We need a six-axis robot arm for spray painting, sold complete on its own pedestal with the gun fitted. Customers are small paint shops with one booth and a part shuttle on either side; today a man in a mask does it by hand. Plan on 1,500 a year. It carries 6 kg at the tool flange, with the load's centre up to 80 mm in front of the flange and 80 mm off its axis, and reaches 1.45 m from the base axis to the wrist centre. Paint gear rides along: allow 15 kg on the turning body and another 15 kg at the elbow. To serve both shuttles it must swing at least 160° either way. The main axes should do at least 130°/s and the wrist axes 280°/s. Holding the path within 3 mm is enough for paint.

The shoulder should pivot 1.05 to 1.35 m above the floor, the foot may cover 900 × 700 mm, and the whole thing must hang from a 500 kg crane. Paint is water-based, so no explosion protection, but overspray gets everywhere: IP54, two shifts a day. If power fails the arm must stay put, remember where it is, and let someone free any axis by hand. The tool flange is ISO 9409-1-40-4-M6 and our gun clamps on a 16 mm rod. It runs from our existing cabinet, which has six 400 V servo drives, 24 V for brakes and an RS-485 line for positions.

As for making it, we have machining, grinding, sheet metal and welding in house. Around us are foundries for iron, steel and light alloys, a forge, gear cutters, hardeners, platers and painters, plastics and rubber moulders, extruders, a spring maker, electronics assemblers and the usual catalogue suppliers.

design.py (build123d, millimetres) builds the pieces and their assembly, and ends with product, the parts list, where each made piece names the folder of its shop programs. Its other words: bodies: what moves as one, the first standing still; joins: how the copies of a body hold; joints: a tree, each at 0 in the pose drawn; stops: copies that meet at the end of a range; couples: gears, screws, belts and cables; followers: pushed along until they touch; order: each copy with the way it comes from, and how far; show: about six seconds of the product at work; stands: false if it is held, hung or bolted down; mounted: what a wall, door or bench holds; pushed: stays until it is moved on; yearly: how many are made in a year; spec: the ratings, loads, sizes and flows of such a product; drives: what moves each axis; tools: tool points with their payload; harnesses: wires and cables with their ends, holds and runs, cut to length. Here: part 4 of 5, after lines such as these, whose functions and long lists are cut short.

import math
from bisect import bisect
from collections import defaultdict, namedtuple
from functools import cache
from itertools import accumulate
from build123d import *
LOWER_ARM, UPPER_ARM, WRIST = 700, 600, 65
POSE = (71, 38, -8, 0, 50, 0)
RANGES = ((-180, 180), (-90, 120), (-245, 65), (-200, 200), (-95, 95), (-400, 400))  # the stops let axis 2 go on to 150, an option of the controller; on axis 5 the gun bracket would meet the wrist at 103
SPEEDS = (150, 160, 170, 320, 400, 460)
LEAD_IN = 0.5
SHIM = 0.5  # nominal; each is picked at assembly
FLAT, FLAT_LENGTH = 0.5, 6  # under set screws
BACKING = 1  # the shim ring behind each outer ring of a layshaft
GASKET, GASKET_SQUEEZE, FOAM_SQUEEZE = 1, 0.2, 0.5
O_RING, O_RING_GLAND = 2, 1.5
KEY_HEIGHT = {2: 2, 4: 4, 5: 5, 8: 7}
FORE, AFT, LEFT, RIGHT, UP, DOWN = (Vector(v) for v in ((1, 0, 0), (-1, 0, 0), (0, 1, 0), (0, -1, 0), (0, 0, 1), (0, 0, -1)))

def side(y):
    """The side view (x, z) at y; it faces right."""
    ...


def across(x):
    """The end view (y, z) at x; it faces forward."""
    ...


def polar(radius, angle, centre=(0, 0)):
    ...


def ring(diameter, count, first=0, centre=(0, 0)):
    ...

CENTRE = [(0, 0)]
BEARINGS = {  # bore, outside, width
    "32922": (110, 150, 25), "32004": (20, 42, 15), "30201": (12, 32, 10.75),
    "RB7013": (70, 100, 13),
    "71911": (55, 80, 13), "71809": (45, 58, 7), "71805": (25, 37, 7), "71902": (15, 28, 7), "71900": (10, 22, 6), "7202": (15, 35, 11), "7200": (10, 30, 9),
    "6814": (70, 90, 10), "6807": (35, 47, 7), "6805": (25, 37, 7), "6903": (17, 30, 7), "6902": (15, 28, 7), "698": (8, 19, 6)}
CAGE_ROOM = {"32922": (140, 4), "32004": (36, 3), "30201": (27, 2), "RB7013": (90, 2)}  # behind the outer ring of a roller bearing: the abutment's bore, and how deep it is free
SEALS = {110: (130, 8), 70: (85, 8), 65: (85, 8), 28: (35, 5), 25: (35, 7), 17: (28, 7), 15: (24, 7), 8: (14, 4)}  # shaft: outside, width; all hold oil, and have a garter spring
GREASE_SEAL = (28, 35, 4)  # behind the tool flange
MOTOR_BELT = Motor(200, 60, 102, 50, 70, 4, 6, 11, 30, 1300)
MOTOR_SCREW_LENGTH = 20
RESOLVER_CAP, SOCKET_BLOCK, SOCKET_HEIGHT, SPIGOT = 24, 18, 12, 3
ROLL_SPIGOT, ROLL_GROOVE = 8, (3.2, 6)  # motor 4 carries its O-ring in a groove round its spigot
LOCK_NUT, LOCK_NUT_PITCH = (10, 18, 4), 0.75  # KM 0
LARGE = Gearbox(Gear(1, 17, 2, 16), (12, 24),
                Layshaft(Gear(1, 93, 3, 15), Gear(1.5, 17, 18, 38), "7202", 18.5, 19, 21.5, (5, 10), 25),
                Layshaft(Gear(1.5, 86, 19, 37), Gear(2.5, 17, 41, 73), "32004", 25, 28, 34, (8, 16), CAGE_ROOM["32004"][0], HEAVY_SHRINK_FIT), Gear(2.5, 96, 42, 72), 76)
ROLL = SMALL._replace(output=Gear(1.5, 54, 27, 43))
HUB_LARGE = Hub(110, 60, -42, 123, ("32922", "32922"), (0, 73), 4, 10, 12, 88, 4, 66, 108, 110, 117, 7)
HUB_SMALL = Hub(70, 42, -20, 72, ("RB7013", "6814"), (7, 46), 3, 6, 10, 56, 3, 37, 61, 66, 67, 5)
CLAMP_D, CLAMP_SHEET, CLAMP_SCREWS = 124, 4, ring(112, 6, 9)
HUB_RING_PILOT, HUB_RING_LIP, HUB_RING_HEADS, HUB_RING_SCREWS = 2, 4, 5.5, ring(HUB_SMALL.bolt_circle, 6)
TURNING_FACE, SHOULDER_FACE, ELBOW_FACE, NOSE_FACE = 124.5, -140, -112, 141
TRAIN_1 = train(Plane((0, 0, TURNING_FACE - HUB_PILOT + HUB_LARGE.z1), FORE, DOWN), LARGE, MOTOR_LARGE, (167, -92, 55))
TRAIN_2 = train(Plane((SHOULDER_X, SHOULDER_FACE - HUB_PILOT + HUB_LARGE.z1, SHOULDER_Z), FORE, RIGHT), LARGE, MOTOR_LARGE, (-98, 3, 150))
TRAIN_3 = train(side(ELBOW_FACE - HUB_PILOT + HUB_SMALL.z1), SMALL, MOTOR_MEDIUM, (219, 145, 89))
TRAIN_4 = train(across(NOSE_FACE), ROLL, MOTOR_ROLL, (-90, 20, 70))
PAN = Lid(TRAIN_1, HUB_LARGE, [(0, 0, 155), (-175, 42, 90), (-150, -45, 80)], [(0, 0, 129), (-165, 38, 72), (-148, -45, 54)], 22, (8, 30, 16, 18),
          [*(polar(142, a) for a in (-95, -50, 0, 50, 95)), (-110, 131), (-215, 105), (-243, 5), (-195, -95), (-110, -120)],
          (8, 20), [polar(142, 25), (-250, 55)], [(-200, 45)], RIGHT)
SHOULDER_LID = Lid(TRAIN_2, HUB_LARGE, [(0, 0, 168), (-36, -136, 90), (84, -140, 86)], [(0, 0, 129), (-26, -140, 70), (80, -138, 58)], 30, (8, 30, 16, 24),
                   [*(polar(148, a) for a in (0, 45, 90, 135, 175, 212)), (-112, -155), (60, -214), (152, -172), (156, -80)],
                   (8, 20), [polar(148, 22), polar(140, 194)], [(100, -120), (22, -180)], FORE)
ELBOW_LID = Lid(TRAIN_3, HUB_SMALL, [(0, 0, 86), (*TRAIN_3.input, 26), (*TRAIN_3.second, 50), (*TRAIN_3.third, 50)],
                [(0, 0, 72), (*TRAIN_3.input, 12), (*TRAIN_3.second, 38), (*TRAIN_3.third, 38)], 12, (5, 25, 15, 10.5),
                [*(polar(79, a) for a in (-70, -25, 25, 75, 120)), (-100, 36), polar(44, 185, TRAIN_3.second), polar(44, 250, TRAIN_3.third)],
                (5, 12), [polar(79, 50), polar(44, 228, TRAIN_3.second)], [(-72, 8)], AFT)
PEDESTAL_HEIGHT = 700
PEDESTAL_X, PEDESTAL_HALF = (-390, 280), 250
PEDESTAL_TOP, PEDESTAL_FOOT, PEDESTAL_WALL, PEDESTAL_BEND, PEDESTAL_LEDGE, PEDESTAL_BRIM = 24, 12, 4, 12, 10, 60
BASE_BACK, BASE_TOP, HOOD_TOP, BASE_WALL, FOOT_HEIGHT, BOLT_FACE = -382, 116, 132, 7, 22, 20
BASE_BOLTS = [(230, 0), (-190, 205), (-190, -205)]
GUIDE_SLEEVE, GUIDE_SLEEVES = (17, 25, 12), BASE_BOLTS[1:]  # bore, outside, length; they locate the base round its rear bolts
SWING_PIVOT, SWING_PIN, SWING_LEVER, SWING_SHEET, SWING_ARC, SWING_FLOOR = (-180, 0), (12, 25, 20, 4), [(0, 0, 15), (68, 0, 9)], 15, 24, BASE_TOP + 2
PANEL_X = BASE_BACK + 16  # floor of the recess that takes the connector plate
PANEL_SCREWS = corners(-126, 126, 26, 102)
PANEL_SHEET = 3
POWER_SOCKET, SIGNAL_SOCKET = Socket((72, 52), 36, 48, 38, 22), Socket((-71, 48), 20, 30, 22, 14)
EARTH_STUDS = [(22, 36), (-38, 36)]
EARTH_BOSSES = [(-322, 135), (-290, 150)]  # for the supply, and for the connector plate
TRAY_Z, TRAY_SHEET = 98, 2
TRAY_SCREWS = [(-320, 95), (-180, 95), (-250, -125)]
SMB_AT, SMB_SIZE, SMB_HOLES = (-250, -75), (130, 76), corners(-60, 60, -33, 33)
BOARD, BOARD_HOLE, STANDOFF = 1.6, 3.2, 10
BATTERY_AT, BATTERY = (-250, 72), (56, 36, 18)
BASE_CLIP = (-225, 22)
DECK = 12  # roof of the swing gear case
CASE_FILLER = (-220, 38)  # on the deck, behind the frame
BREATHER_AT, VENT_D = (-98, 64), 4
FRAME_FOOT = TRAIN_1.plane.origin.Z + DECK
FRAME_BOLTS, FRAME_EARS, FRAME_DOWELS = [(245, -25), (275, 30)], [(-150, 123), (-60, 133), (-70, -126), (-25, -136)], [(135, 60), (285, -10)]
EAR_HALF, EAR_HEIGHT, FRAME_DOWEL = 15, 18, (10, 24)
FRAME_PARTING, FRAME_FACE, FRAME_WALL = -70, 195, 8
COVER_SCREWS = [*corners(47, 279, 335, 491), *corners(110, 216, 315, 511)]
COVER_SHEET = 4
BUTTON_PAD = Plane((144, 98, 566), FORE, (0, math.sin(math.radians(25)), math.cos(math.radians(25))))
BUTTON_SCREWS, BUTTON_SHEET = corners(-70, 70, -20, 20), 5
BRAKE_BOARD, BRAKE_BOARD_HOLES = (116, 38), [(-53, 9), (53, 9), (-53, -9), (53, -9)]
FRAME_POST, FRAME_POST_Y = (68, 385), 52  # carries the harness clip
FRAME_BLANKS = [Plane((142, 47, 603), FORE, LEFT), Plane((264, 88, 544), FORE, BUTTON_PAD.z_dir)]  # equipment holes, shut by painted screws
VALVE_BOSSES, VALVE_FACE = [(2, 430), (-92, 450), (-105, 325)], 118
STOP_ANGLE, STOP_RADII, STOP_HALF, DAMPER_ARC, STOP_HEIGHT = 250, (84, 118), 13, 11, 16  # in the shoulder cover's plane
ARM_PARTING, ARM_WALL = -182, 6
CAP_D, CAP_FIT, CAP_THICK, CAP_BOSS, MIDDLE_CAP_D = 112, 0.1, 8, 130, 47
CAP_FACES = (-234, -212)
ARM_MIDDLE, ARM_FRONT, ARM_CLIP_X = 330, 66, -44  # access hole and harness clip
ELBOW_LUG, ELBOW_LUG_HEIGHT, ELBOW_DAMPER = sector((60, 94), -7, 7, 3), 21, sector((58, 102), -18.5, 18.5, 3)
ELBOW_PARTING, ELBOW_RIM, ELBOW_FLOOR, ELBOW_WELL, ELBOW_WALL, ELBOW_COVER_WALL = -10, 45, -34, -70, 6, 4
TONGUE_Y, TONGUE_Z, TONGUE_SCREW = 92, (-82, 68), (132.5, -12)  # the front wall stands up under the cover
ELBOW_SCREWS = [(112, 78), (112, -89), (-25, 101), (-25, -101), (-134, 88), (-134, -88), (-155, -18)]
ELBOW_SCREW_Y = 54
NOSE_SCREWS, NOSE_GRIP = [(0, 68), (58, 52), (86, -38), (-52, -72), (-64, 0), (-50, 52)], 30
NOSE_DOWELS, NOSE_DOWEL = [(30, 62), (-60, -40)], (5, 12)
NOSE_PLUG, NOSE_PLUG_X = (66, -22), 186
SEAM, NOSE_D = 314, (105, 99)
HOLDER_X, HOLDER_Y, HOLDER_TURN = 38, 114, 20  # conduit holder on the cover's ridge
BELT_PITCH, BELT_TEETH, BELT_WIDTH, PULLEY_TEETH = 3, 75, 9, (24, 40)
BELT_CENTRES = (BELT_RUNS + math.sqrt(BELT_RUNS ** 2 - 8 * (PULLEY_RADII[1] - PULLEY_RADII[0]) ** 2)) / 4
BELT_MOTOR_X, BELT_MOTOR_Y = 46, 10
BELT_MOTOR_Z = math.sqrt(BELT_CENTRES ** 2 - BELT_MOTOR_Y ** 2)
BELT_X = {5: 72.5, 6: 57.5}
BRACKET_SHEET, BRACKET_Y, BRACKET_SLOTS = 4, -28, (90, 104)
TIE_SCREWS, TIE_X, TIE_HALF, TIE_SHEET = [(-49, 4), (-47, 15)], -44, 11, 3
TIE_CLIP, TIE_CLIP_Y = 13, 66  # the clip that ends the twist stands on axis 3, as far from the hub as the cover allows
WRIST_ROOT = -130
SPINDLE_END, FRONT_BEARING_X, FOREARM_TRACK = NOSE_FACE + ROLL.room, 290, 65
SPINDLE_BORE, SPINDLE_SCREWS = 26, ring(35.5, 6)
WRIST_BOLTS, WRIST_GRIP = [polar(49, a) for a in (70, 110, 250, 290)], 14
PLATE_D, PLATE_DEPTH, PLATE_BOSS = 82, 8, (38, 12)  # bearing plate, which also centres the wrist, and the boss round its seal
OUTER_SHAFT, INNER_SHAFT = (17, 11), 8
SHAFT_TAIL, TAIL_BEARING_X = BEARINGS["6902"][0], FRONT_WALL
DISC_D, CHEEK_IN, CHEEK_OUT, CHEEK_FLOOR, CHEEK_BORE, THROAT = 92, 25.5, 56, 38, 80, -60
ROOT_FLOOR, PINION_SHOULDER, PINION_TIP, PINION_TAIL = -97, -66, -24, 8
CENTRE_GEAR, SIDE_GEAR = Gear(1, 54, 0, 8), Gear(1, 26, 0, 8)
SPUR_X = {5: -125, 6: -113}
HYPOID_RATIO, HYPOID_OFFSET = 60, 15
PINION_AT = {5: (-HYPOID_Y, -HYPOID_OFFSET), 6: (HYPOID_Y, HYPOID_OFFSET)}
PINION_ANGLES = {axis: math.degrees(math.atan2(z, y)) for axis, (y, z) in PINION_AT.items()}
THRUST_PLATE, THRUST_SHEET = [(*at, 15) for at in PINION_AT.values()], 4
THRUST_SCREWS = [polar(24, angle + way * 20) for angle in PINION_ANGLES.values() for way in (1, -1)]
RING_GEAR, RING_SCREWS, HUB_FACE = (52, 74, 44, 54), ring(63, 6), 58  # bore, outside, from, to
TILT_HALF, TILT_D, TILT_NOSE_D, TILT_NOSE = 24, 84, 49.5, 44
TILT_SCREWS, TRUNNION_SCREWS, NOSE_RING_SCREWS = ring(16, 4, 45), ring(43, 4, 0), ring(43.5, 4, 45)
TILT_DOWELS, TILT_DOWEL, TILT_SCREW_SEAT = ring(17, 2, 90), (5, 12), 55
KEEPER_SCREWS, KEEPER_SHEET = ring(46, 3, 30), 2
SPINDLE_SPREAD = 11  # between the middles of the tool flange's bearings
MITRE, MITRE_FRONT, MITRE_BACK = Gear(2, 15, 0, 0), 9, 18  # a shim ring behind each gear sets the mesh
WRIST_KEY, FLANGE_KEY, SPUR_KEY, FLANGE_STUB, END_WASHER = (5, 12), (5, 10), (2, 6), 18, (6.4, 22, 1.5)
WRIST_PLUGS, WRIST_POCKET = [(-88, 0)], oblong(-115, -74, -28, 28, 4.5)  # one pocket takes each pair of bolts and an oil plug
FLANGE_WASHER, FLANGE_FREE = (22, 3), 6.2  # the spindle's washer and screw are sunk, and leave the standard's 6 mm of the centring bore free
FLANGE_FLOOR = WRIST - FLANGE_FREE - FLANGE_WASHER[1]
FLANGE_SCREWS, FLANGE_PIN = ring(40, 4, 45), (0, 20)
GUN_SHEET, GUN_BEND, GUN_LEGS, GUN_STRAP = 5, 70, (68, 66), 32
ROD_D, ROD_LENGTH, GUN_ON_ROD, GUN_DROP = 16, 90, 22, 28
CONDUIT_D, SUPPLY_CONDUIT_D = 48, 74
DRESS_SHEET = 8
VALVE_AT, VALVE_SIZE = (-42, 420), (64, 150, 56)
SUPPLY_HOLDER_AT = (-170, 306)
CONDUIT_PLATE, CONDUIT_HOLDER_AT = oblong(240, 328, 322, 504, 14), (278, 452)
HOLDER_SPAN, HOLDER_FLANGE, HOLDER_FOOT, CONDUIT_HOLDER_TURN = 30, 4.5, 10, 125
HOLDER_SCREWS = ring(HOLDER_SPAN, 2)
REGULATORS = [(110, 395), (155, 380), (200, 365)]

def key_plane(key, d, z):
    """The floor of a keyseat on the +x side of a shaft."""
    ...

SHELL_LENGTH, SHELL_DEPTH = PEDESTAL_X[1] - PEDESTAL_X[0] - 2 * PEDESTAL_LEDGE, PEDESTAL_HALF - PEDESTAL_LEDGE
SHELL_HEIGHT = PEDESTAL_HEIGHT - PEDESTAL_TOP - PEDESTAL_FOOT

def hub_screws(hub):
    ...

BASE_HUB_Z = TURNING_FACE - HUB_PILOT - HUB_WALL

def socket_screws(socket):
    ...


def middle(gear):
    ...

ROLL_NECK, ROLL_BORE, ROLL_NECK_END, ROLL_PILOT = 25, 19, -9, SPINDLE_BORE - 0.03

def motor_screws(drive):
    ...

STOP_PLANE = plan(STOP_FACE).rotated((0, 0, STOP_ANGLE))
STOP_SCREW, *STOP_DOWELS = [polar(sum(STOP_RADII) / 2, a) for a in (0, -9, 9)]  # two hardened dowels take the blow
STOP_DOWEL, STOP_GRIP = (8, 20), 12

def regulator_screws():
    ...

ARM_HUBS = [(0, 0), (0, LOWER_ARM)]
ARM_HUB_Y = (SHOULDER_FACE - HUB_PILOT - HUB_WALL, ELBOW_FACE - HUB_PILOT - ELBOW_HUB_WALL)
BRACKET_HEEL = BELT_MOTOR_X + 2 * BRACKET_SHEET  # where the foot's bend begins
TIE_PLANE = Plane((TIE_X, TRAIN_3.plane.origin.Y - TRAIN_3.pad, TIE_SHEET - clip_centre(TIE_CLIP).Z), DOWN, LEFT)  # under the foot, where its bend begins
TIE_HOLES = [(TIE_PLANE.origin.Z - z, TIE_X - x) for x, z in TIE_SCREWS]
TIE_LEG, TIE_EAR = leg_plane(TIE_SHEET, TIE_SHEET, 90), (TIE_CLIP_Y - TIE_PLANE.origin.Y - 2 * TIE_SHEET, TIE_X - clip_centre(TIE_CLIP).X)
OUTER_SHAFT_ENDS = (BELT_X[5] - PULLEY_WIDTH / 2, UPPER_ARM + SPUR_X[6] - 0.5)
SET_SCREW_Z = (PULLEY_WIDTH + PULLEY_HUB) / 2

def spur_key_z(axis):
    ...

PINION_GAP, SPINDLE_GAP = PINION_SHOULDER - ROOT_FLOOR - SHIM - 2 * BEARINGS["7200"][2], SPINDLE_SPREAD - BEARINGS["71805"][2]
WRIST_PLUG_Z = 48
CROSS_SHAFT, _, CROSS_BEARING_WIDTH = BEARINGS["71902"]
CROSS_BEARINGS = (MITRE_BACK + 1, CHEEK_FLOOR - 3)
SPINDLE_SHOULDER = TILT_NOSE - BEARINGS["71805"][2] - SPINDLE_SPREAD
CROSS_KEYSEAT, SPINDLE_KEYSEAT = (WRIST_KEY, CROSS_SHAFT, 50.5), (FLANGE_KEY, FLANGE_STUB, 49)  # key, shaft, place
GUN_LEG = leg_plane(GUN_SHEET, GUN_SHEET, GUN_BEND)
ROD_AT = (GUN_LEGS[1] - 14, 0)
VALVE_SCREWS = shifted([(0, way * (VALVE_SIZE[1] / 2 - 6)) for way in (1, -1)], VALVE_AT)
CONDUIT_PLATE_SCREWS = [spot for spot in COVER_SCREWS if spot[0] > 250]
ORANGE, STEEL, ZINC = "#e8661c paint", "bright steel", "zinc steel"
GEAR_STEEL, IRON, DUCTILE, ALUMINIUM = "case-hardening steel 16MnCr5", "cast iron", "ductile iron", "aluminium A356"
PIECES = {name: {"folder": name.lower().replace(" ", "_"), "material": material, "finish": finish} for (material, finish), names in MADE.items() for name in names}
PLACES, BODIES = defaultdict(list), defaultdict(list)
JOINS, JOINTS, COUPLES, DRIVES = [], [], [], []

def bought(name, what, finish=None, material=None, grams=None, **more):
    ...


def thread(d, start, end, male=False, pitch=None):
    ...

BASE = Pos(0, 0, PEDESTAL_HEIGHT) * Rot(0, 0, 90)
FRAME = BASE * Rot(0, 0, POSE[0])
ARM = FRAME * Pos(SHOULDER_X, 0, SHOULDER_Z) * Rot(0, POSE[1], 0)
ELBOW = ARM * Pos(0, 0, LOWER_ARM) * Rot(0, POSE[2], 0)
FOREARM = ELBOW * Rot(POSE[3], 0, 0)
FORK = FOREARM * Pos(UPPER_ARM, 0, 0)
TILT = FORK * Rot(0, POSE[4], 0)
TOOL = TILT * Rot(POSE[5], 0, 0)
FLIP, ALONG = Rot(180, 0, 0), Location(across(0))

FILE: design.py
TO_LEFT, TO_RIGHT = Location(side(0)) * FLIP, Location(side(0))


def point(place, at=(0, 0, 0)):
    return [round(v, 3) for v in (place * Pos(at)).position]


def direction(place, way=UP):
    return [round(v, 6) for v in (place * Pos(way)).position - place.position]


def lifted(place, height):
    return place * Pos(0, 0, height)


def put(name, body, *places):
    """Places copies of a piece on a body, and gives their names."""
    names = [f"{name}-{len(PLACES[name]) + k + 1}" for k in range(len(places))]
    PLACES[name] += places
    BODIES[body] += names
    return names


# Seals and keys are sold over size, which gives their press; they are drawn at nominal size
# Screws go in with thread locker, which also seals those that open into a closed room; it is not among the joins
# Flange sealant closes the gear covers, the elbow's hub ring, the nose, the roll gear's face and screws, the wrist's root, its covers and the trunnion; it is not among the joins
def join(first, second, how="press"):
    JOINS.extend([a, b, how] for a in first for b in second)


def step(names, place=None, way=UP, travel=120):
    """A step of the order: the copies come from that way, in the place's own axes."""
    return {"put": names, "from": direction(place, way), "travel": travel} if place else {"put": names}


def led(names, place, *moves):
    return {"put": names, "path": [direction(place, move) for move in moves]}


def group(name, *steps):
    return {"group": name, "steps": list(steps)}


def hinge(name, parent, body, place, way=UP, limits=None):
    JOINTS.append({"name": name, "type": "hinge", "on": parent, "moves": body, "at": point(place), "axis": direction(place, way), **({"range": limits} if limits else {})})


def couple(follower, driver, between, **how):
    COUPLES.append({"follows": follower, "drive": driver, "between": between, **how})


def screws(d, length, body, place, spots, height=0, button=False):
    """Screws that bear on a height above a place, with their heads up."""
    kind, standard = ("Button screw", "ISO7380") if button else ("Screw", "ISO4762")
    return put(bought(f"{kind} M{d}x{length}", f"{standard} M{d}x{length}"), body, *[place * Pos(u, v, height) for u, v in spots])


def mirrored(spots):
    """The same spots, seen from the other side."""
    return [(u, -v) for u, v in spots]


def dowels(size, body, place, spots, host):
    d, length = size
    pins = put(bought(f"Dowel {d}x{length}", f"hardened dowel pin {d} x {length}, ISO 8734", STEEL, "bearing steel 100Cr6"), body, *[place * Pos(u, v, -length / 2) for u, v in spots])
    join(pins, host)
    return pins


def key(size, body, place, d, z, shaft):
    width, length = size
    name = bought(f"Key {width}x{length}", f"parallel key DIN 6885 A {width} x {KEY_HEIGHT[width]} x {length}", STEEL, "steel C45")
    keys = put(name, body, place * Location(key_plane(size, d, z)))
    join(keys, shaft)
    return keys


def body_of(names):
    return next(body for body, members in BODIES.items() if names[0] in members)


def bearing(code, place, shaft, housing, on_shaft="press"):
    """Both rings of a bearing that stands on a place."""
    bore, outside, width = BEARINGS[code]
    kind = {"3": "taper roller bearing", "7": "angular contact ball bearing", "R": "C1 crossed roller bearing"}.get(code[0], "C4 ball bearing" if code == "6814" else "sealed ball bearing")
    what = f"BEARING {code}" if bore <= 25 and code[0] == "6" else f"{kind} {code}, {bore} x {outside} x {width}"
    grams = math.pi / 4 * (outside ** 2 - bore ** 2) * width * 0.0058
    rings = []
    for part, host, share, how in (("inner", shaft, 0.35, on_shaft), ("outer", housing, 0.65, "press")):
        rings += put(bought(f"Bearing {code} {part} ring", what, STEEL, "bearing steel 100Cr6", round(grams * share, 1)), body_of(host), place)
        join(rings[-1:], host, how)
    return rings


def lip_seal(shaft, place, housing):
    outside, width = SEALS[shaft]
    what = f"rotary shaft seal {shaft} x {outside} x {width}, type A with garter spring, nbr"
    seal = put(bought(f"Lip seal {shaft}", what, "black rubber", "rubber NBR"), body_of(housing), place)
    join(seal, housing)
    return seal


def shim_ring(bore, outside, body, place, thickness=SHIM):
    return put(bought(f"Shim ring {bore}x{outside}", f"shim ring {bore} x {outside} x {thickness}, steel", STEEL, "steel"), body, place)


def nuts(body, place, spots, height):
    return put(bought("Nut", "ISO4032 M5"), body, *[place * Pos(u, v, height) for u, v in spots])


def clinch_nut(place, sheet):
    nut = put(bought("Clinch nut", "CLINCH M5"), body_of(sheet), place)
    join(nut, sheet)
    return nut


def earth_screws(place, spots):
    # They bear on bare metal, masked from the paint. Drawn right home, without their lugs and toothed washers
    return put(bought("Earth screw", "ISO4762 M5x10"), "base", *[place * Pos(spot) for spot in mirrored(spots)])


def oil_plugs(body, *places):
    return put(bought("Oil plug", "screw plug M10 with sealing ring", ZINC, "steel", threads=[thread(10, (0, 0, 0), (0, 0, -8), True)]), body, *places)


def clip(d, body, place):
    name = bought(f"Harness clip {d}", f"rubber-lined P-clip {d} mm", ZINC, "steel", 20)
    return put(name, body, place), screws(5, 10, body, place, CENTRE, 2)


def servo(name, motor, axis, body, place, spin=0):
    """A motor's case and shaft; the shaft is a body of its own."""
    what = f"AC servo motor 400 V {motor.watts} W, {motor.square} square, shaft {motor.shaft}, with shaft seal, resolver and 24 V brake"
    case = put(bought(f"{name} case", what, "black paint", "aluminium", motor.grams * 0.75), body, place)
    shaft = put(bought(f"{name} shaft", what, STEEL, "steel", motor.grams * 0.25), f"motor {axis}", place * Rot(0, 0, spin))
    hinge(f"motor {axis}", body, f"motor {axis}", place)
    rated, peak = TORQUES[axis - 1]
    DRIVES.append({"joint": f"axis {axis}", "by": case + shaft, "rated": rated, "peak": peak, "speed": SPEEDS[axis - 1], "brake": True})
    MOTORS[axis] = (motor, place, case[0])
    return case + shaft


# Rated: 4.14, 4.14, 1.91 and three times 0.64 N m at the motors, by 156, 156, 100, 60, 48 and 48, at 90% through spur gears and 60% through hypoids.
# At peak the last layshafts put 9 kN on a 32004 and 3.8 kN on a 30201, whose static ratings are 27 and 9 kN.
# Stretched out with its payload, the arm asks 460 N m of axis 2, and 565 N m with 15 kg more on the elbow housing.
TORQUES = ((580, 1300), (580, 1300), (170, 280), (34, 90), (18, 36), (8, 16))
MOTORS = {}
LINKS = ("base", "frame", "lower arm", "elbow", "forearm", "tilt", "tool")
for number, (place, way) in enumerate(((lifted(BASE, 205), UP), (ARM * Pos(RIGHT * 58), LEFT), (ELBOW * Pos(RIGHT * 66), LEFT),
                                       (FOREARM * Pos(FORE * 245), FORE), (TILT, LEFT), (TOOL * Pos(FORE * 37), FORE))):
    hinge(f"axis {number + 1}", LINKS[number], LINKS[number + 1], place, way, [end - POSE[number] for end in RANGES[number]])


def layshaft_support(shaft, mouth, pinion, housing):
    """What is pressed onto the shaft at the bench, and what goes into the seat before it, in order. A taper roller bearing parts into cone and cup."""
    _, outside, width = BEARINGS[shaft.bearing]
    shim = shim_ring(shaft.shim, outside, body_of(housing), lifted(mouth, -width - BACKING), BACKING)
    rings = bearing(shaft.bearing, lifted(mouth, -width), pinion, housing)
    return (rings[:1], [shim, rings[1:]]) if shaft.bearing in CAGE_ROOM else (rings, [shim])


def layshafts_in(axis, drive, at, groups):
    """The steps that bring the third and the second shaft, each with its bearings, into their case."""
    (third, second), away = ([f"@{each['group']}"] for each in groups), Vector(polar(-1, drive.angles[1]))
    if drive.box is LARGE:  # the third shaft's wheel passes beside the second's upper bearing
        return [*groups, step(second, at), led(third, at, UP * 20, away * 7, UP * 100)]
    name = f"layshafts {axis}"  # the small shafts overlap, and are lowered in mesh
    return [group(name, *groups, step(second), step(third, at, away)), step([f"@{name}"], at)]


def o_ring(bore, body, place):
    return put(bought(f"O-ring {bore:g}", f"ORING {bore:g}x{O_RING}"), body, place)

def spur_train(axis, size, drive, motor_name, socket_turn, at, case, lid, output, sense):
    """Places the layshafts and the motor of a gearbox, each in mesh with the one before; gives the steps for the motor and for the case, and what goes into the cover."""
    body, gear, mate, joint, fitting, upper = body_of(case), drive.box.output, output, f"axis {axis}", [], []
    spin, lower = sense * POSE[axis - 1], []
    for stage, wheel_name, shaft, centre, angle in (("third", "second", drive.box.third, drive.third, drive.angles[0]),
                                                    ("second", "first", drive.box.second, drive.second, drive.angles[1])):
        name, ratio = f"{stage} shaft {axis}", gear.teeth / shaft.pinion.teeth
        spin = angle + 180 - 180 / shaft.pinion.teeth + (angle - spin) * ratio
        place = at * Pos(centre) * Rot(0, 0, spin)
        pinion, wheel = put(f"{size} {stage} shaft", name, place), put(f"{size} {wheel_name} wheel", name, place)
        join(wheel, pinion)
        hinge(name, body, name, lifted(place, drive.box.room / 2))
        couple(name, joint, pinion + mate, ratio=-sense * ratio)
        below, in_case = layshaft_support(shaft, at * Pos(centre), pinion, case)
        above, in_cover = layshaft_support(shaft, at * Pos(*centre, drive.box.room) * FLIP, pinion, lid)
        fitting.append(group(name, step(pinion), step(key(shaft.key, name, place, shaft.seat, middle(shaft.wheel), pinion), place, FORE), step(wheel, place, DOWN),
                             step(below, place, DOWN), step(above, place)))
        lower += [step(names, at) for names in in_case]
        upper += in_cover
        gear, mate, joint, sense = shaft.wheel, wheel, name, 1
    name, ratio, angle = f"motor {axis}", gear.teeth / drive.box.pinion.teeth, drive.angles[2]
    spin = angle + 180 - 180 / drive.box.pinion.teeth + (angle - spin) * ratio
    motor = servo(motor_name, drive.motor, axis, body, at * Pos(*drive.input, drive.pad) * Rot(0, 0, socket_turn))
    pinion = put(f"{size} motor pinion", name, at * Pos(drive.input) * Rot(0, 0, spin))
    join(pinion, motor[1:])
    couple(name, joint, pinion + mate, ratio=-ratio)
    bolts = screws(drive.motor.screw, MOTOR_SCREW_LENGTH, body, lifted(at, drive.pad) * FLIP, mirrored(motor_screws(drive)), drive.motor.flange)
    ways_in = [led(names, at, DOWN * back, FORE * 150) if drive is TRAIN_4 else step(names, at, DOWN, 260) for names, back in (([f"@{name}"], 34), (bolts, 125))]
    unit = group(name, step(motor), step(pinion, at))
    if drive is TRAIN_4:
        unit["steps"].append(step(o_ring(drive.motor.spigot - 2 * O_RING_GLAND, body, at * Pos(*drive.input, drive.pad + sum(ROLL_GROOVE) / 2)), at))
    return [unit, *ways_in], lower + layshafts_in(axis, drive, at, fitting), upper


def elbow_clamps(case, gear):
    """The steps that clamp the outer ring of the crossed roller bearing, and those for its inner ring."""
    face = lifted(case, HUB_SMALL.faces[0])
    return ([step(put("Elbow clamp ring", "elbow", face), case), step(screws(5, 12, "elbow", face, CLAMP_SCREWS, CLAMP_SHEET), case)],
            [step(put("Elbow hub ring", "lower arm", gear), case, DOWN), step(screws(5, 20, "lower arm", gear * FLIP, HUB_RING_SCREWS, -HUB_SMALL.z0 - HUB_RING_HEADS), case, DOWN)])


def gearbox(axis, size, lid, motor_name, socket_turn, link, case, lid_name, gear_name, gear_body, sense):
    """A gearbox with a hollow output gear; sense is the way that gear turns in its case. Gives the steps for its motor, and the others."""
    drive, hub, body = lid.train, lid.hub, body_of(case)
    at, (screw, length, grip, _) = link * Location(drive.plane), lid.screw
    cover, output = put(lid_name, body, at), put(gear_name, gear_body, at * Rot(0, 0, sense * POSE[axis - 1]))
    motor, shafts, upper = spur_train(axis, size, drive, motor_name, socket_turn, at, case, cover, output, sense)
    inner_seal = step(lip_seal(hub.d, lifted(at, hub.z0), case), at, DOWN, 200)
    cord = o_ring(drive.motor.spigot - 2 * O_RING, body, at * Pos(*drive.input, drive.pad + SPIGOT + O_RING_GLAND / 2))
    (first, second), (low, high) = hub.bearings, hub.faces
    shim = put(gear_name.replace("output gear", "bearing shim"), body, lifted(at, high + BEARINGS[second][2]))
    lower_rings, upper_rings = bearing(first, lifted(at, low - BEARINGS[first][2]), output, case), bearing(second, lifted(at, high), output, cover)
    if hub is HUB_SMALL:
        outer_clamp, inner_clamp = elbow_clamps(at, PLACES[gear_name][-1])
        gears = [*outer_clamp, *shafts, step(output, at, UP, 200), *inner_clamp]
    else:  # the cones go onto the gear at the bench, and only the cups into case and cover
        name = f"output gear {axis}"
        gears = [*shafts, group(name, step(output), step([lower_rings.pop(0)], at, DOWN), step([upper_rings.pop(0)], at)), step([f"@{name}"], at, UP, 200)]
    return [inner_seal, step(cord, at, DOWN, 260), *motor], [
        step(lower_rings, at), *gears, group(f"cover {axis}", step(cover), *(step(names, at, DOWN) for names in (*upper, shim, upper_rings))),
        step(dowels(lid.dowel, body, lifted(at, hub.split), lid.dowels, case), at), step([f"@cover {axis}"], at), step(screws(screw, length, body, at, lid.bolts, hub.split + grip), at),
        step(lip_seal(hub.d, lifted(at, hub.seal) * FLIP, cover), at), step(oil_plugs(body, *[at * Pos(*plug, hub.dome - 3) for plug in lid.plugs]), at)]


def hub_joint(hub, washer_name, length, body, place):
    """The washer and the screws that hold a hub; the place is the face under the washer."""
    return [step(put(washer_name, body, place), place), step(screws(hub.screw, length, body, place, hub_screws(hub), hub.washer), place)]


def cable_guides():
    """The tubes keep the harness off the edges of the three hubs."""
    steps = []
    for name, gear, link, drive in (("Large", "Large output gear-1", FRAME, TRAIN_1), ("Large", "Large output gear-2", FRAME, TRAIN_2), ("Elbow", "Elbow output gear-1", ELBOW, TRAIN_3)):
        place = link * Location(drive.plane)
        guide = put(f"{name} cable guide", body_of([gear]), place)
        join(guide, [gear], "glue")
        steps.append(step(guide, place, UP, 300))
    return steps


def pedestal():
    foot, top = put("Pedestal foot", "base", lifted(BASE, -PEDESTAL_HEIGHT)), put("Pedestal top", "base", lifted(BASE, -PEDESTAL_TOP))
    centre = BASE * Pos(sum(PEDESTAL_X) / 2, 0, -PEDESTAL_TOP - SHELL_HEIGHT / 2)
    shells = put("Pedestal shell", "base", *[centre * Rot(way * 90, 0, 0) * Pos(DOWN * SHELL_DEPTH) for way in (1, -1)])
    join(shells, foot + top, "weld")  # MAG fillets
    join(shells[:1], shells[1:], "weld")  # MAG butt seams
    sleeves = put("Guide sleeve", "base", *[BASE * Pos(spot) for spot in GUIDE_SLEEVES])
    join(sleeves, top)
    return [step(foot), step(shells[:1], BASE), step(shells[1:], BASE, RIGHT), step(top, BASE), step(sleeves, BASE)]


PANEL_PLACE = BASE * Location(across(PANEL_X - GASKET - PANEL_SHEET))
PANEL_FACE = PANEL_PLACE * FLIP
TRAY_FACE = lifted(BASE, TRAY_Z - TRAY_SHEET) * FLIP
TIE_PLACE = ELBOW * Location(TIE_PLANE)
CLIP_SIZES = {"base": 17, "frame": 17, "lower arm": TIE_CLIP, "elbow": TIE_CLIP}
CLIPS = {"base": TRAY_FACE * Pos(mirrored([BASE_CLIP])[0]) * Rot(0, 0, -90),
         "frame": FRAME * Location(side(FRAME_POST_Y)) * Pos(FRAME_POST) * FLIP,
         "lower arm": ARM * Location(across(ARM_CLIP_X)) * Pos(ARM_PARTING - 12, ARM_MIDDLE) * Rot(0, 0, 180),
         "elbow": TIE_PLACE * Location(TIE_LEG) * Pos(*TIE_EAR, TIE_SHEET) * Rot(0, 0, 90)}


def board_on_standoffs(name, body, place, holes, sheet):
    """A board that stands off a sheet, whose face is the place."""
    standoff = bought("Standoff", f"hexagon standoff M3 x {STANDOFF}, female", "brass", "brass", threads=[thread(3, (0, 0, 0), (0, 0, STANDOFF))])
    posts = put(standoff, body, *[place * Pos(spot) for spot in holes])
    return [step(posts, place), step(screws(3, sheet + 4 + sheet % 2, body, place * FLIP, mirrored(holes), sheet), place, DOWN),
            step(put(name, body, lifted(place, STANDOFF)), place), step(screws(3, 6, body, place, holes, STANDOFF + BOARD), place)]


def base():
    casting = put("Base", "base", BASE)
    tray = put("Board tray", "base", lifted(BASE, TRAY_Z - TRAY_SHEET))
    pack = TRAY_FACE * Pos(mirrored([BATTERY_AT])[0])
    battery = put(bought("Battery", "lithium primary battery pack 3.6 V with protection and lead", "blue plastic", "plastic", 45), "base", pack)
    strap = put(bought("Battery strap", "cable tie 4.8 x 200", "black plastic", "PA6", flexible=True), "base", pack)
    join(strap, battery, "tie")
    nut = clinch_nut(BASE * Pos(*BASE_CLIP, TRAY_Z), tray)
    pivot = BASE * Pos(*SWING_PIVOT, SWING_FLOOR)
    hinge("swing stop", "base", "swing stop", lifted(pivot, SWING_SHEET / 2), UP, [-SWING_ARC, SWING_ARC])
    pin = put(bought("Stop pin", "headed pin {} x {}, ISO 2341 A".format(*SWING_PIN), ZINC, "steel"), "base", lifted(pivot, SWING_SHEET - SWING_PIN[3]))
    join(pin, casting, "glue")  # retaining compound
    return [step(casting), step(put("Swing stop", "swing stop", pivot), BASE), step(pin, BASE),
            group("tray", step(tray), step(nut, BASE), *board_on_standoffs("Measurement board", "base", TRAY_FACE * Pos(mirrored([SMB_AT])[0]), SMB_HOLES, TRAY_SHEET),
                  step(battery, TRAY_FACE), {"put": strap, "in_place": "tied"}),
            step(["@tray"], TRAY_FACE), step(screws(5, 10, "base", TRAY_FACE, mirrored(TRAY_SCREWS)) + earth_screws(lifted(BASE, TRAY_Z) * FLIP, EARTH_BOSSES), TRAY_FACE)]


def harness_clips():
    """The harness is drawn in with all covers off. Its clips are wrapped round it at their marks, and screwed down once it lies in place."""
    base_clip, frame_clip, (arm_clip, arm_screw), elbow_clip = (clip(d, body, CLIPS[body]) for body, d in CLIP_SIZES.items())
    return [*(step(names, TRAY_FACE) for names in base_clip), *(led(names, FRAME, LEFT * 20, UP * 85, FORE * 50, LEFT * 200) for names in frame_clip),
            led(arm_clip, ARM, FORE * 20, RIGHT * 2.5, FORE * 150), step(arm_screw, CLIPS["lower arm"]), *(step(names, CLIPS["elbow"]) for names in elbow_clip)]


def connector_panel():
    """With its four screws out it comes 150 to the rear on the slack of its leads and is laid aside; a hand then reaches the battery and the board's plugs."""
    steps = [group("panel", step(put("Connector plate", "base", PANEL_PLACE)), step(earth_screws(PANEL_FACE, EARTH_STUDS), PANEL_FACE),
                   step(nuts("base", PANEL_PLACE, EARTH_STUDS, PANEL_SHEET), PANEL_PLACE)),
             step(put("Base gasket", "base", lifted(PANEL_PLACE, PANEL_SHEET)), PANEL_FACE), step(["@panel"], PANEL_FACE),
             step(screws(5, 12, "base", PANEL_FACE, mirrored(PANEL_SCREWS), button=True), PANEL_FACE)]
    coupling = [(0, 0, POWER_SOCKET.length), (0, 0, 8)]
    for name, socket in ((bought("Power socket", "circular flange socket M36, 28 poles, 400 V 16 A", "nickel", "zinc", 120, threads=[thread(36, *coupling, True, 1.5)]), POWER_SOCKET),
                         (bought("Signal socket", "circular flange socket, 8 poles, 60 V", "nickel", "zinc", 35), SIGNAL_SOCKET)):
        steps += [step(put(name, "base", PANEL_FACE * Pos(mirrored([socket.at])[0])), PANEL_FACE), step(screws(3, 6, "base", PANEL_FACE, mirrored(socket_screws(socket)), 3), PANEL_FACE)]
    plug = bought("Power plug", "circular cable plug M36, 28 poles, 400 V 16 A", "nickel", "zinc", 200, threads=[thread(36, *coupling[::-1], False, 1.5)])
    return [*steps, step(put(plug, "base", PANEL_FACE * Pos(mirrored([POWER_SOCKET.at])[0])), PANEL_FACE)]


def frame():
    """Motor 2 and all plugs are reached through the side cover; for motor 1 the frame is lifted off its dowels, and both gearboxes stay shut."""
    case, casting = put("Swing gear case", "frame", FRAME * Location(TRAIN_1.plane)), put("Frame", "frame", FRAME)
    swing, shoulder = FRAME * Location(TRAIN_1.plane), FRAME * Location(TRAIN_2.plane)
    motor_1, gears_1 = gearbox(1, "Large", PAN, "Large motor", 0, FRAME, case, "Gear pan", "Large output gear", "base", 1)
    motor_2, gears_2 = gearbox(2, "Large", SHOULDER_LID, "Large motor", 180, FRAME, casting, "Shoulder cover", "Large output gear", "lower arm", -1)
    stop = shoulder * Location(STOP_PLANE)
    block, dampers = put("Stop block", "frame", stop), put("Shoulder damper", "frame", *[stop * Rot(0, 0, way * (STOP_HALF + DAMPER_ARC / 2)) for way in (1, -1)])
    join(dampers, block, "glue")  # block and dampers are changed as one
    v_ring = put(bought("V-ring", f"V-ring seal V-{HUB_LARGE.d}A, nbr", "black rubber", "rubber NBR"), "lower arm", lifted(shoulder, HUB_LARGE.seal))
    join(v_ring, ["Large output gear-2"])
    breather = bought("Breather", "breather plug M10 with splash guard and filter", "brass", "brass", threads=[thread(10, (0, 0, 0), (0, 0, -8), True)])
    return [step(case), step(put(breather, "frame", swing * Pos(*BREATHER_AT, TRAIN_1.pad) * FLIP), FRAME), *motor_1, *gears_1, step(dowels(FRAME_DOWEL, "frame", lifted(swing, -DECK), FRAME_DOWELS, case), FRAME), step(casting, FRAME, UP, 260),
            step(screws(10, 25, "frame", swing, FRAME_BOLTS), swing), step(screws(10, 35, "frame", FRAME, mirrored(FRAME_EARS), FRAME_FOOT + EAR_HEIGHT), FRAME, UP, 60),
            *gears_2, *motor_2,
            step(oil_plugs("frame", swing * Pos(*CASE_FILLER, -DECK) * FLIP), FRAME, UP, 40), step(v_ring, shoulder),
            step(dowels(STOP_DOWEL, "frame", stop, STOP_DOWELS, ["Shoulder cover-1"]), stop),
            group("stop", step(block), step(dampers, stop)), step(["@stop"], stop), step(screws(10, 25, "frame", stop, [STOP_SCREW], STOP_GRIP, True), stop)]


BELT_HEIGHTS = {5: BELT_MOTOR_Z, 6: -BELT_MOTOR_Z}
BELT_TURNS = {axis: math.degrees(math.atan2(height, BELT_MOTOR_Y)) for axis, height in BELT_HEIGHTS.items()}
SHAFT_SPINS = {axis: turn - math.copysign(3 * 360 / PULLEY_TEETH[1], turn) for axis, turn in BELT_TURNS.items()}  # set screws toward the open side


def wrist():
    """Root and cheeks share one oil fill; the mitre gears in the tilt body run in grease."""
    along, left, right = FORK * ALONG, FORK * TO_LEFT, FORK * TO_RIGHT
    nose, spindle, cross, tilting = TILT * ALONG, TOOL * ALONG, TILT * TO_LEFT * Rot(0, 0, 180 / MITRE.teeth - POSE[5]), TILT * TO_RIGHT
    fork, body, trunnion = put("Wrist fork", "forearm", FORK), put("Tilt body", "tilt", TILT), put("Trunnion", "forearm", left)
    mitre, cross_mitre = put("Spindle mitre gear", "tool", spindle), put("Cross mitre gear", "cross shaft", cross)
    hubs = {5: put("Tilt hub", "tilt", tilting), 6: put("Ring hub", "cross shaft", cross)}
    nose_ring, end_washer = put("Nose ring", "tilt", nose), bought("End washer", "large washer {} x {} x {}".format(*END_WASHER), ZINC, "steel")
    hinge("cross shaft", "tilt", "cross shaft", lifted(left, 30))  # its angle counts from the tilt body, but its bearings sit in the fork's trunnion
    couple("cross shaft", "axis 6", cross_mitre + mitre, ratio=-1)
    grease_seal = put(bought("Grease seal", "rotary shaft seal {} x {} x {}, type G, nbr".format(*GREASE_SEAL), "black rubber", "rubber NBR"), "tilt", lifted(nose, TILT_NOSE + 5) * FLIP)
    join(grease_seal, nose_ring)
    cross_end, sunk_screw = lifted(cross, HUB_FACE + SHIM), bought("Countersunk screw M6x12", "ISO10642 M6x12")
    rear, spacers, flange = lifted(nose, SPINDLE_SHOULDER), lifted(nose, SPINDLE_SHOULDER + BEARINGS["71805"][2]), put("Tool flange", "tool", spindle)
    join(flange, mitre)
    join(hubs[6], cross_mitre)
    tilt = group("tilt body", step(body), step(bearing("6807", lifted(left, 17), trunnion, body), left), step(mitre, nose), step(shim_ring(25, 30, "tool", lifted(rear, -SHIM)), nose),
                 step(bearing("71805", rear, mitre, body), nose), step(put("Inner spindle spacer", "tool", spacers) + put("Outer spindle spacer", "tilt", spacers), nose),
                 step(bearing("71805", lifted(rear, SPINDLE_SPREAD), mitre, body), nose),
                 step(key(FLANGE_KEY, "tool", spindle, *SPINDLE_KEYSEAT[1:], mitre), spindle, FORE), step(nose_ring, nose),
                 step(screws(3, 10, "tilt", nose, NOSE_RING_SCREWS, TILT_NOSE + 5), nose), step(grease_seal, nose),
                 step(flange, nose), step(put("Flange washer", "tool", lifted(spindle, FLANGE_FLOOR)), nose), step(put(sunk_screw, "tool", lifted(spindle, WRIST - FLANGE_FREE)), nose))
    pinions, shafts, side_gears, rings, tubes = [], {}, {}, {}, {}
    for axis, tube, ring_place, ring_joint in ((5, "Outer", tilting, "axis 5"), (6, "Inner", cross, "cross shaft")):
        name, shaft_name, what = f"hypoid pinion {axis}", f"{tube.lower()} shaft", f"hypoid reducer set {HYPOID_RATIO} to 1, ring 74, offset {HYPOID_OFFSET}, lapped pair {axis}"
        angle, spin = PINION_ANGLES[axis], SHAFT_SPINS[axis]
        place, centre = along * Pos(PINION_AT[axis]) * Rot(0, 0, angle + (180 + (angle - spin) * CENTRE_GEAR.teeth) / SIDE_GEAR.teeth), FOREARM * ALONG * Rot(0, 0, spin)
        tail = thread(LOCK_NUT[0], UP * (SPUR_X[axis] + SIDE_GEAR.z1), UP * (ROOT_FLOOR + 2), True, LOCK_NUT_PITCH)
        pinion = put(bought(f"Hypoid pinion {axis}", what, STEEL, GEAR_STEEL, 85, threads=[tail]), name, place)
        threads = [thread(4, (*spot, RING_GEAR[3]), (*spot, RING_GEAR[3] - 7.5)) for spot in RING_SCREWS]
        crown = put(bought(f"Hypoid ring {axis}", what, STEEL, GEAR_STEEL, 160, threads=threads), body_of(hubs[axis]), ring_place)
        rings[axis] = group(f"ring gear {axis}", step(hubs[axis]),
                            step(put("Ring gear shim", body_of(hubs[axis]), lifted(ring_place, RING_GEAR[3])), ring_place, DOWN), step(crown, ring_place, DOWN),
                            step(screws(4, 10, body_of(hubs[axis]), ring_place, RING_SCREWS, HUB_FACE, True), ring_place))
        side_gear, tubes[axis] = put("Wrist side gear", name, lifted(place, SPUR_X[axis])), put(f"{tube} shaft", shaft_name, centre)
        gear = put(f"{tube} shaft gear", shaft_name, lifted(centre, UPPER_ARM + SPUR_X[axis]))
        join(side_gear, pinion)
        join(gear, tubes[axis])
        hinge(name, "forearm", name, lifted(place, (ROOT_FLOOR + PINION_SHOULDER) / 2))
        hinge(shaft_name, "forearm", shaft_name, lifted(centre, SEAM))
        couple(name, ring_joint, pinion + crown, ratio=HYPOID_RATIO, unit=True)  # a bought pair, drawn without its teeth
        couple(shaft_name, name, gear + side_gear, ratio=-SIDE_GEAR.teeth / CENTRE_GEAR.teeth)
        front, back = lifted(place, PINION_SHOULDER - BEARINGS["7200"][2]), lifted(place, ROOT_FLOOR + SHIM)
        nut = bought("Lock nut", "slotted lock nut KM 0, M10 x 0.75", STEEL, "steel", threads=[thread(LOCK_NUT[0], UP * 0, UP * LOCK_NUT[2], False, LOCK_NUT_PITCH)])
        stack = [bearing("7200", front, pinion, fork), put("Pinion spacer", name, lifted(front, -PINION_GAP)) + put("Outer pinion spacer", "forearm", lifted(front, -PINION_GAP)),
                 bearing("7200", back, pinion, fork), put(nut, name, lifted(back, -LOCK_NUT[2]))]
        pinions += [step(shim_ring(24, 30, "forearm", lifted(place, PINION_SHOULDER)), along, DOWN),
                    group(name, step(pinion), *(step(names, place, DOWN) for names in stack),
                          step(key(SPUR_KEY, name, place, PINION_TAIL, SPUR_X[axis] + middle(SIDE_GEAR), pinion), place, FORE)),
                    step([f"@{name}"], along, DOWN), step(shim_ring(24, 30, "forearm", lifted(place, ROOT_FLOOR)), along, DOWN)]
        side_gears[axis] = step(side_gear, along, DOWN)
        d = OUTER_SHAFT[0] if axis == 5 else INNER_SHAFT
        shafts[axis] = [group(shaft_name, step(tubes[axis]), step(key(SPUR_KEY, shaft_name, centre, d, spur_key_z(axis), tubes[axis]), centre, FORE), step(gear, centre)),
                        step([f"@{shaft_name}"], along, DOWN, 480)]
    plate = put("Bearing plate", "forearm", lifted(along, WRIST_ROOT))
    needles = put(bought("Needle bush", "drawn cup needle bearing HK0808", STEEL, "bearing steel 100Cr6", 3), "outer shaft", lifted(FOREARM * ALONG, OUTER_SHAFT_ENDS[0]))
    join(needles, tubes[5])
    covers = put("Wrist cover", "forearm", left, right)
    join(covers, fork)
    damper = put("Wrist damper", "forearm", right)
    join(damper, fork, "glue")
    plugs = [FORK * turn * Pos(*WRIST_PLUGS[0], WRIST_PLUG_Z) for turn in (Pos(), FLIP)]
    floor, sleeve = lifted(along, ROOT_FLOOR), put("Seal sleeve", "tilt", tilting)
    join(sleeve, hubs[5])
    rings[5]["steps"].append(step(dowels(TILT_DOWEL, "tilt", lifted(tilting, TILT_HALF - 2), TILT_DOWELS, hubs[5]), tilting, DOWN))
    shafts[5][0]["steps"] += [step(lip_seal(INNER_SHAFT, lifted(FOREARM * ALONG, OUTER_SHAFT_ENDS[1] - SEALS[INNER_SHAFT][1]), tubes[5]), along), step(needles, along, DOWN),
                              group("bearing plate", step(plate), step(bearing("6903", lifted(along, WRIST_ROOT - 4), tubes[5], plate), along),
                                    step(lip_seal(17, lifted(along, WRIST_ROOT - PLATE_BOSS[1] + LEAD_IN), plate), along, DOWN)), step(["@bearing plate"], along, DOWN, 480)]
    # No anvil reaches the bearing under the thrust plate, so the inner shaft's tip slides into it, with a drop of retaining compound.
    tip_bearing = bearing("698", floor, tubes[6], fork, "glue")
    return [step(fork), *pinions, step(tip_bearing, along, DOWN), step(put("Thrust plate", "forearm", lifted(floor, -THRUST_SHEET)), along, DOWN),
            step(screws(4, 12, "forearm", floor * FLIP, mirrored(THRUST_SCREWS), THRUST_SHEET, True), along, DOWN),
            side_gears[6], *shafts[6], side_gears[5], *shafts[5],
            step(lip_seal(28, lifted(right, CHEEK_IN + 0.3), fork), right), step(sleeve, right), step(bearing("6805", lifted(right, CHEEK_FLOOR - 7), hubs[5], fork), right),
            step(put("Bearing keeper", "forearm", lifted(right, CHEEK_FLOOR)), right), step(screws(4, 8, "forearm", right, KEEPER_SCREWS, CHEEK_FLOOR + KEEPER_SHEET, True), right),
            step(damper, along), tilt, step(["@tilt body"], nose), rings[5], step(["@ring gear 5"], right), step(screws(5, 40, "tilt", tilting, TILT_SCREWS, TILT_SCREW_SEAT), right),
            group("trunnion", step(trunnion), step(lip_seal(CROSS_SHAFT, lifted(left, CROSS_BEARINGS[1] - SEALS[CROSS_SHAFT][1] - 1), trunnion), left),
                  group("cross shaft", step(cross_mitre), step(shim_ring(CROSS_SHAFT, 21, "cross shaft", lifted(cross, CROSS_BEARINGS[0] - SHIM)), left),
                        step(bearing("71902", lifted(left, CROSS_BEARINGS[0]), cross_mitre, trunnion), left)), step(["@cross shaft"], left, DOWN),
                  step(bearing("71902", lifted(left, CROSS_BEARINGS[1]), cross_mitre, trunnion), left),
                  step(key(WRIST_KEY, "cross shaft", cross, *CROSS_KEYSEAT[1:], cross_mitre), cross, FORE)),
            step(["@trunnion"], left), step(screws(3, 10, "forearm", left, TRUNNION_SCREWS, CHEEK_FLOOR + 3.5), left),
            rings[6], step(["@ring gear 6"], left), step(shim_ring(CROSS_SHAFT, 21, "cross shaft", lifted(cross, HUB_FACE)), left),
            step(put(end_washer, "cross shaft", cross_end), left), step(screws(6, 12, "cross shaft", cross_end, CENTRE, END_WASHER[2], True), left),
            step(covers[:1], left), step(covers[1:], right), *(step(oil_plugs("forearm", place), place) for place in plugs)]


def pulley(name, teeth, bore, hub_side, body, place):
    """A pulley, and the step that fits its set screw on the shaft's flat."""
    mouth = Vector(bore / 2 + 5, 0, hub_side * SET_SCREW_Z)
    bought(name, f"timing pulley HTD 3M, {teeth} teeth, bore {bore}", STEEL, "steel", threads=[thread(4, mouth - FORE * 5, mouth)])
    return put(name, body, place), step(put(bought("Set screw M4x5", "ISO4026 M4x5"), body, place * Pos(mouth + AFT * FLAT) * ALONG), place, FORE, 160)


def belt_drive(axis, shaft):
    """Motor, bracket, pulleys and belt of a wrist axis; gives the steps for the shaft's pulley, and the others."""
    along, name, hub_side = ELBOW * ALONG, f"motor {axis}", 1 if axis == 5 else -1
    height, turn = BELT_HEIGHTS[axis], BELT_TURNS[axis]
    flange, loop = along * Pos(BELT_MOTOR_Y, height, BELT_MOTOR_X), lifted(along, BELT_X[axis]) * Rot(0, 0, turn)
    foot = ELBOW * Location(Plane((BRACKET_HEEL, BRACKET_Y, height), AFT, LEFT))
    motor = servo("Wrist motor", MOTOR_BELT, axis, "elbow", flange, turn + 180 / PULLEY_TEETH[0])
    DRIVES[-1]["with"] = f"axis {axis - 1}"
    bore = SHAFT_TAIL if axis == 5 else INNER_SHAFT
    small, small_screw = pulley("Motor pulley", PULLEY_TEETH[0], MOTOR_BELT.shaft, 1, name, loop * Pos(BELT_CENTRES, 0) * Rot(0, 0, 180 / PULLEY_TEETH[0]) * Rot(90 + 90 * hub_side, 0, 0))
    large, large_screw = pulley(f"{shaft} pulley", PULLEY_TEETH[1], bore, hub_side, shaft.lower(), loop * Rot(0, 0, SHAFT_SPINS[axis] - turn))
    belt = put(bought("Timing belt", f"timing belt round-tooth 3 mm, {BELT_WIDTH} wide, endless, {BELT_TEETH * BELT_PITCH} long, {BELT_TEETH} teeth",
                      "black rubber", "rubber", 4.4, flexible=True), "elbow", loop)
    couple(name, shaft.lower(), small + large, belt=belt[0])
    return [led(large, ELBOW, AFT * (BELT_X[axis] - 2), LEFT * 150), large_screw], [
        group(name, step(put("Motor bracket", "elbow", foot)), step(motor, flange, DOWN),
              step(screws(MOTOR_BELT.screw, 10, "elbow", flange * FLIP, ring(MOTOR_BELT.bolt_circle, 4, 45), MOTOR_BELT.flange), flange, DOWN), step(small, flange), small_screw),
        step([f"@{name}"], foot), step(screws(5, 12, "elbow", foot, [(BRACKET_HEEL - x, 0) for x in BRACKET_SLOTS], BRACKET_SHEET), foot),
        {"put": belt, "in_place": "wound"}]  # the endless belt is slipped over its pulleys before the bracket is drawn tight

def upper_arm():
    housing, nose, roll, along = put("Elbow housing", "elbow", ELBOW), put("Nose", "elbow", ELBOW), ELBOW * Location(TRAIN_4.plane), ELBOW * ALONG
    motor_3, gears_3 = gearbox(3, "Small", ELBOW_LID, "Elbow motor", -90, ELBOW, housing, "Elbow gear cover", "Elbow output gear", "lower arm", 1)
    tube, wheel = put("Forearm tube", "forearm", FOREARM * ALONG), put("Roll output gear", "forearm", roll * Rot(0, 0, POSE[3]))
    sleeve = put("Forearm seal sleeve", "forearm", FOREARM * ALONG)
    join(sleeve, tube)
    motor_4, gears_4, upper = spur_train(4, "Small", TRAIN_4, "Roll motor", 0, roll, housing, nose, wheel, 1)
    wrist_steps = wrist()
    pulley_5, drive_5 = belt_drive(5, "Outer shaft")
    pulley_6, drive_6 = belt_drive(6, "Inner shaft")
    bracket, behind_clip = put("Tie bracket", "elbow", TIE_PLACE), lifted(CLIPS["elbow"], -TIE_SHEET) * FLIP
    # The sealed tail bearing goes on from the open motor room once the wrist is bolted on, with a drop of weak retaining compound in its bore.
    tail_bearing = bearing("6902", lifted(along, TAIL_BEARING_X), ["Outer shaft-1"], housing, "glue")
    return [step(housing), *gears_3, step(lip_seal(ROLL_NECK, lifted(roll, -SEALS[ROLL_NECK][1]), housing), roll),
            *gears_4, *motor_4, step(dowels(NOSE_DOWEL, "elbow", roll, NOSE_DOWELS, housing), roll),
            group("nose", step(nose), *(step(rings, roll, DOWN) for rings in (*upper, bearing("71809", lifted(along, SPINDLE_END + SHIM), tube, nose))),
                  step(bearing("71911", lifted(along, FRONT_BEARING_X), tube, nose), roll), step(lip_seal(FOREARM_TRACK, lifted(along, SEAM - 1) * FLIP, nose), roll),
                  group("forearm", step(tube), step(sleeve, roll, DOWN, 140)), step(["@forearm"], roll, UP, 160),
                  step(shim_ring(45, 50, "forearm", lifted(along, SPINDLE_END)), roll, DOWN), step(wheel, roll, DOWN),
                  step(screws(5, 25, "forearm", roll * Rot(0, 0, POSE[3]) * FLIP, SPINDLE_SCREWS, -ROLL.output.z0 - 6), roll, DOWN)),
            step(["@nose"], roll), step(screws(6, 40, "elbow", roll, NOSE_SCREWS, NOSE_GRIP), roll), step(oil_plugs("elbow", along * Pos(*NOSE_PLUG, NOSE_PLUG_X)), roll),
            group("wrist", *wrist_steps), step(["@wrist"], roll, UP, 480),
            *(led(screws(8, 25, "forearm", FORK * ALONG, pair, WRIST_ROOT + WRIST_GRIP), FORK, FORE * 50, way * 80) for pair, way in ((WRIST_BOLTS[:2], UP), (WRIST_BOLTS[2:], DOWN))),
            motor_3[0], led(tail_bearing, ELBOW, AFT * (TAIL_BEARING_X - 2), LEFT * 150), *pulley_5, *pulley_6, *drive_5, *drive_6, *motor_3[1:],
            group("tie bracket", step(bracket), step(clinch_nut(behind_clip, bracket), behind_clip)), step(["@tie bracket"], TIE_PLACE),
            step(screws(4, 10, "elbow", TIE_PLACE, TIE_HOLES, TIE_SHEET, True), TIE_PLACE)]


def robot():
    shoulder, elbow = (ARM * Location(side(y)) * Pos(at) for y, at in zip(ARM_HUB_Y, ARM_HUBS))
    return [*base(), group("frame", *frame()), step(["@frame"], BASE), *hub_joint(HUB_LARGE, "Large hub washer", 40, "base", lifted(BASE, BASE_HUB_Z) * FLIP),
            step(put("Lower arm", "lower arm", ARM), shoulder), *hub_joint(HUB_LARGE, "Large hub washer", 40, "lower arm", shoulder),
            group("upper arm", *upper_arm(), step(elbow_damper(), elbow)), step(["@upper arm"], elbow, DOWN), *hub_joint(HUB_SMALL, "Elbow hub washer", 30, "lower arm", elbow),
            *cable_guides(), *harness_clips()]


def elbow_damper():
    damper = put("Elbow damper", "elbow", lifted(ELBOW * Location(TRAIN_3.plane), HUB_SMALL.dome + ELBOW_LUG_HEIGHT))
    join(damper, ["Elbow gear cover-1"], "glue")
    return damper


def left_face(link, y, spot=(0, 0)):
    return link * Location(side(y)) * Pos(spot) * FLIP


COVER_Y = FRAME_FACE + GASKET + COVER_SHEET


def covers():
    pad, cover, elbow = FRAME * Location(BUTTON_PAD), left_face(FRAME, COVER_Y), ELBOW * TO_LEFT
    cap_places = [ARM * Location(side(y)) * Pos(at) for y, at in zip(CAP_FACES, ARM_HUBS)]
    caps = put(bought("Hub cap", f"rubber-coated steel end cap {CAP_D} x {CAP_THICK}", ORANGE, "steel", 90), "lower arm", *cap_places)
    small_cap = put(bought("Middle cap", f"rubber-coated steel end cap {MIDDLE_CAP_D} x {CAP_THICK}", ORANGE, "steel", 18), "lower arm",
                    ARM * Location(across(ARM_FRONT - 2)) * Pos(ARM_PARTING, ARM_MIDDLE))
    join(caps + small_cap, ["Lower arm-1"])
    shell, strip = put("Elbow cover", "elbow", ELBOW), put("Elbow front gasket", "elbow", ELBOW * Location(across(NOSE_FACE - GASKET)))
    join(strip, shell, "glue")
    return [group("brake buttons", step(put("Button plate", "frame", lifted(pad, GASKET))), step(put("Keypad", "frame", pad), pad, DOWN),
                  *board_on_standoffs("Brake release board", "frame", pad * FLIP, BRAKE_BOARD_HOLES, GASKET + BUTTON_SHEET)),
            step(["@brake buttons"], pad), step(screws(5, 12, "frame", pad, BUTTON_SCREWS, GASKET + BUTTON_SHEET), pad), *connector_panel(),
            step(put("Frame gasket", "frame", FRAME * Location(side(FRAME_FACE + GASKET))), cover), step(put("Frame cover", "frame", FRAME * Location(side(COVER_Y))), cover),
            step(screws(6, 16, "frame", cover, mirrored(spot for spot in COVER_SCREWS if spot not in CONDUIT_PLATE_SCREWS), button=True), cover),
            step(put("Elbow gasket", "elbow", ELBOW * Location(side(ELBOW_RIM + GASKET))), elbow),
            group("elbow cover", step(shell), step(strip, ELBOW, FORE)), step(["@elbow cover"], elbow),
            step(screws(6, 20, "elbow", elbow, mirrored(ELBOW_SCREWS), ELBOW_SCREW_Y) + screws(6, 12, "elbow", elbow, mirrored([TONGUE_SCREW]), TONGUE_Y + 5), elbow),
            step(caps, ARM, RIGHT), step(small_cap, ARM, FORE, 40),
            *(step(screws(8, 10, "frame", FRAME * Location(face), CENTRE, button=True), FRAME, face.z_dir) for face in FRAME_BLANKS)]


HOLDERS = {"supply": left_face(FRAME, VALVE_FACE + DRESS_SHEET, SUPPLY_HOLDER_AT),
           "frame": left_face(FRAME, COVER_Y + DRESS_SHEET, CONDUIT_HOLDER_AT) * Rot(0, 0, -CONDUIT_HOLDER_TURN),
           "elbow": left_face(ELBOW, HOLDER_Y, (HOLDER_X, 0)) * Rot(0, 0, -HOLDER_TURN)}
VALVE_PLACE = left_face(FRAME, VALVE_FACE + DRESS_SHEET, VALVE_AT)
REGULATOR_PLACES = [left_face(FRAME, COVER_Y, spot) for spot in REGULATORS]
GUN_BRACKET = TOOL * Location(Plane((WRIST, 0, -GUN_LEGS[0]), DOWN, FORE))
ROD = GUN_BRACKET * Location(GUN_LEG) * Pos(*ROD_AT, GUN_SHEET)
GUN = lifted(ROD, GUN_ON_ROD)


def paint_equipment():
    valves, cover = left_face(FRAME, VALVE_FACE + DRESS_SHEET), left_face(FRAME, COVER_Y)
    terminal = bought("Valve terminal", "pneumatic valve terminal, 8 stations", "dark grey plastic", "aluminium", 900)
    regulator = bought("Regulator", "miniature air pressure regulator G1/8", "chrome", "zinc", 160)
    steps = [step(put("Valve plate", "frame", valves * FLIP), valves), step(screws(6, 20, "frame", valves, mirrored(VALVE_BOSSES), button=True), valves),
             step(put(terminal, "frame", VALVE_PLACE), valves), step(screws(5, 20, "frame", valves, mirrored(VALVE_SCREWS), 12, True), valves),
             step(put("Conduit plate", "frame", lifted(cover, DRESS_SHEET) * FLIP), cover), step(screws(6, 25, "frame", cover, mirrored(CONDUIT_PLATE_SCREWS), DRESS_SHEET), cover),
             step(put(regulator, "frame", *REGULATOR_PLACES), cover), step(screws(4, 8, "frame", cover, mirrored(regulator_screws()), 4, True), cover)]
    for where, body, d in (("supply", "frame", SUPPLY_CONDUIT_D), ("frame", "frame", CONDUIT_D), ("elbow", "elbow", CONDUIT_D)):
        place, holder = HOLDERS[where], bought(f"Conduit holder {d}", f"hinged conduit holder {d} mm", "black plastic", "PA6")
        steps += [step(put(holder, body, place), place), step(screws(5, 12, body, place, HOLDER_SCREWS, HOLDER_FLANGE), place)]
    rod, gun = put("Gun rod", "tool", ROD), put(bought("Spray gun", "automatic air spray gun, 1.0 nozzle, with clamp for a 16 mm rod", "#1d2c55 paint", "aluminium", 440), "tool", GUN)
    join(gun, rod, "clamp")
    bracket = put("Gun bracket", "tool", GUN_BRACKET)
    return [*steps, group("gun bracket", step(bracket), step(dowels((6, 10), "tool", lifted(TOOL * ALONG, WRIST), [FLANGE_PIN], bracket), GUN_BRACKET, DOWN)),
            step(["@gun bracket"], GUN_BRACKET), step(screws(6, 12, "tool", TOOL * ALONG, FLANGE_SCREWS, WRIST + GUN_SHEET), GUN_BRACKET),
            step(rod, ROD), step(screws(8, 25, "tool", ROD * FLIP, CENTRE, GUN_SHEET), ROD, DOWN, 40), step(gun, ROD)]


ORDER = [*pedestal(), group("robot", *robot(), *covers()), step(["@robot"], BASE),
         step(put(bought("Washer M16", "ISO7089 M16"), "base", *[BASE * Pos(*spot, BOLT_FACE) for spot in BASE_BOLTS]), BASE, UP, 60),
         step(screws(16, 45, "base", BASE, BASE_BOLTS, BOLT_FACE + 3), BASE, UP, 60), *paint_equipment()]
for painted in ("Screw M8x30", "Screw M5x25", "Screw M6x40", "Screw M10x35", "Button screw M8x10"):  # the gearboxes are painted shut
    PIECES[painted]["finish"] = ORANGE
PIECES["Button screw M10x25"]["finish"] = ZINC


# ================================================================ wiring
# All rails come from the controller's cabinet, whose stop circuit cuts the drives and the brake rail; the brakes then close by their springs.
#   U, V, W of axes 1 to 6: one drive each, 400 V, 4 / 4 / 1.9 / 0.8 / 0.8 / 0.8 A and three times that at peak; power socket, single wires, the motors' power plugs.
#   BRAKE, 24 V, 2.2 A: the brake contactor; power socket, brake release board J1, its diodes, J2 to J7, the motors' brake plugs. The board clamps each coil at 39 V; the rail has no freewheel diode.
#   +24V, 0.5 A a button: the same way, through fuse F1 to the release buttons. When the mains fail, a battery unit beside the cabinet feeds this lead alone.
#   +24V, 0.1 A, and RS-485: signal socket, measurement board J1, fuse F1, step-down converter; TVS array D5 guards the serial line. BATTERY, 3.6 V: BT1, fuse F2. Resolvers 1 to 6: J2 to J7.
#   PE: power socket, to the base's earth screw and to each motor's case, which earths its link; a bond from the base to the connector plate.
#   Screens: the earthed castings screen the motor wires; each resolver pair has its own, drained to pins 7 to 9 at the board. The cabinet fuses every rail.
#   Valve terminal, 24 V, 0.3 A: the booth's controller, through the supply conduit.
AXES, PHASES = range(1, 7), (("U", "brown"), ("V", "black"), ("W", "grey"))
BRAKE_RAILS = (("+24V", "red"), ("BRAKE", "orange"), ("GND", "blue"))
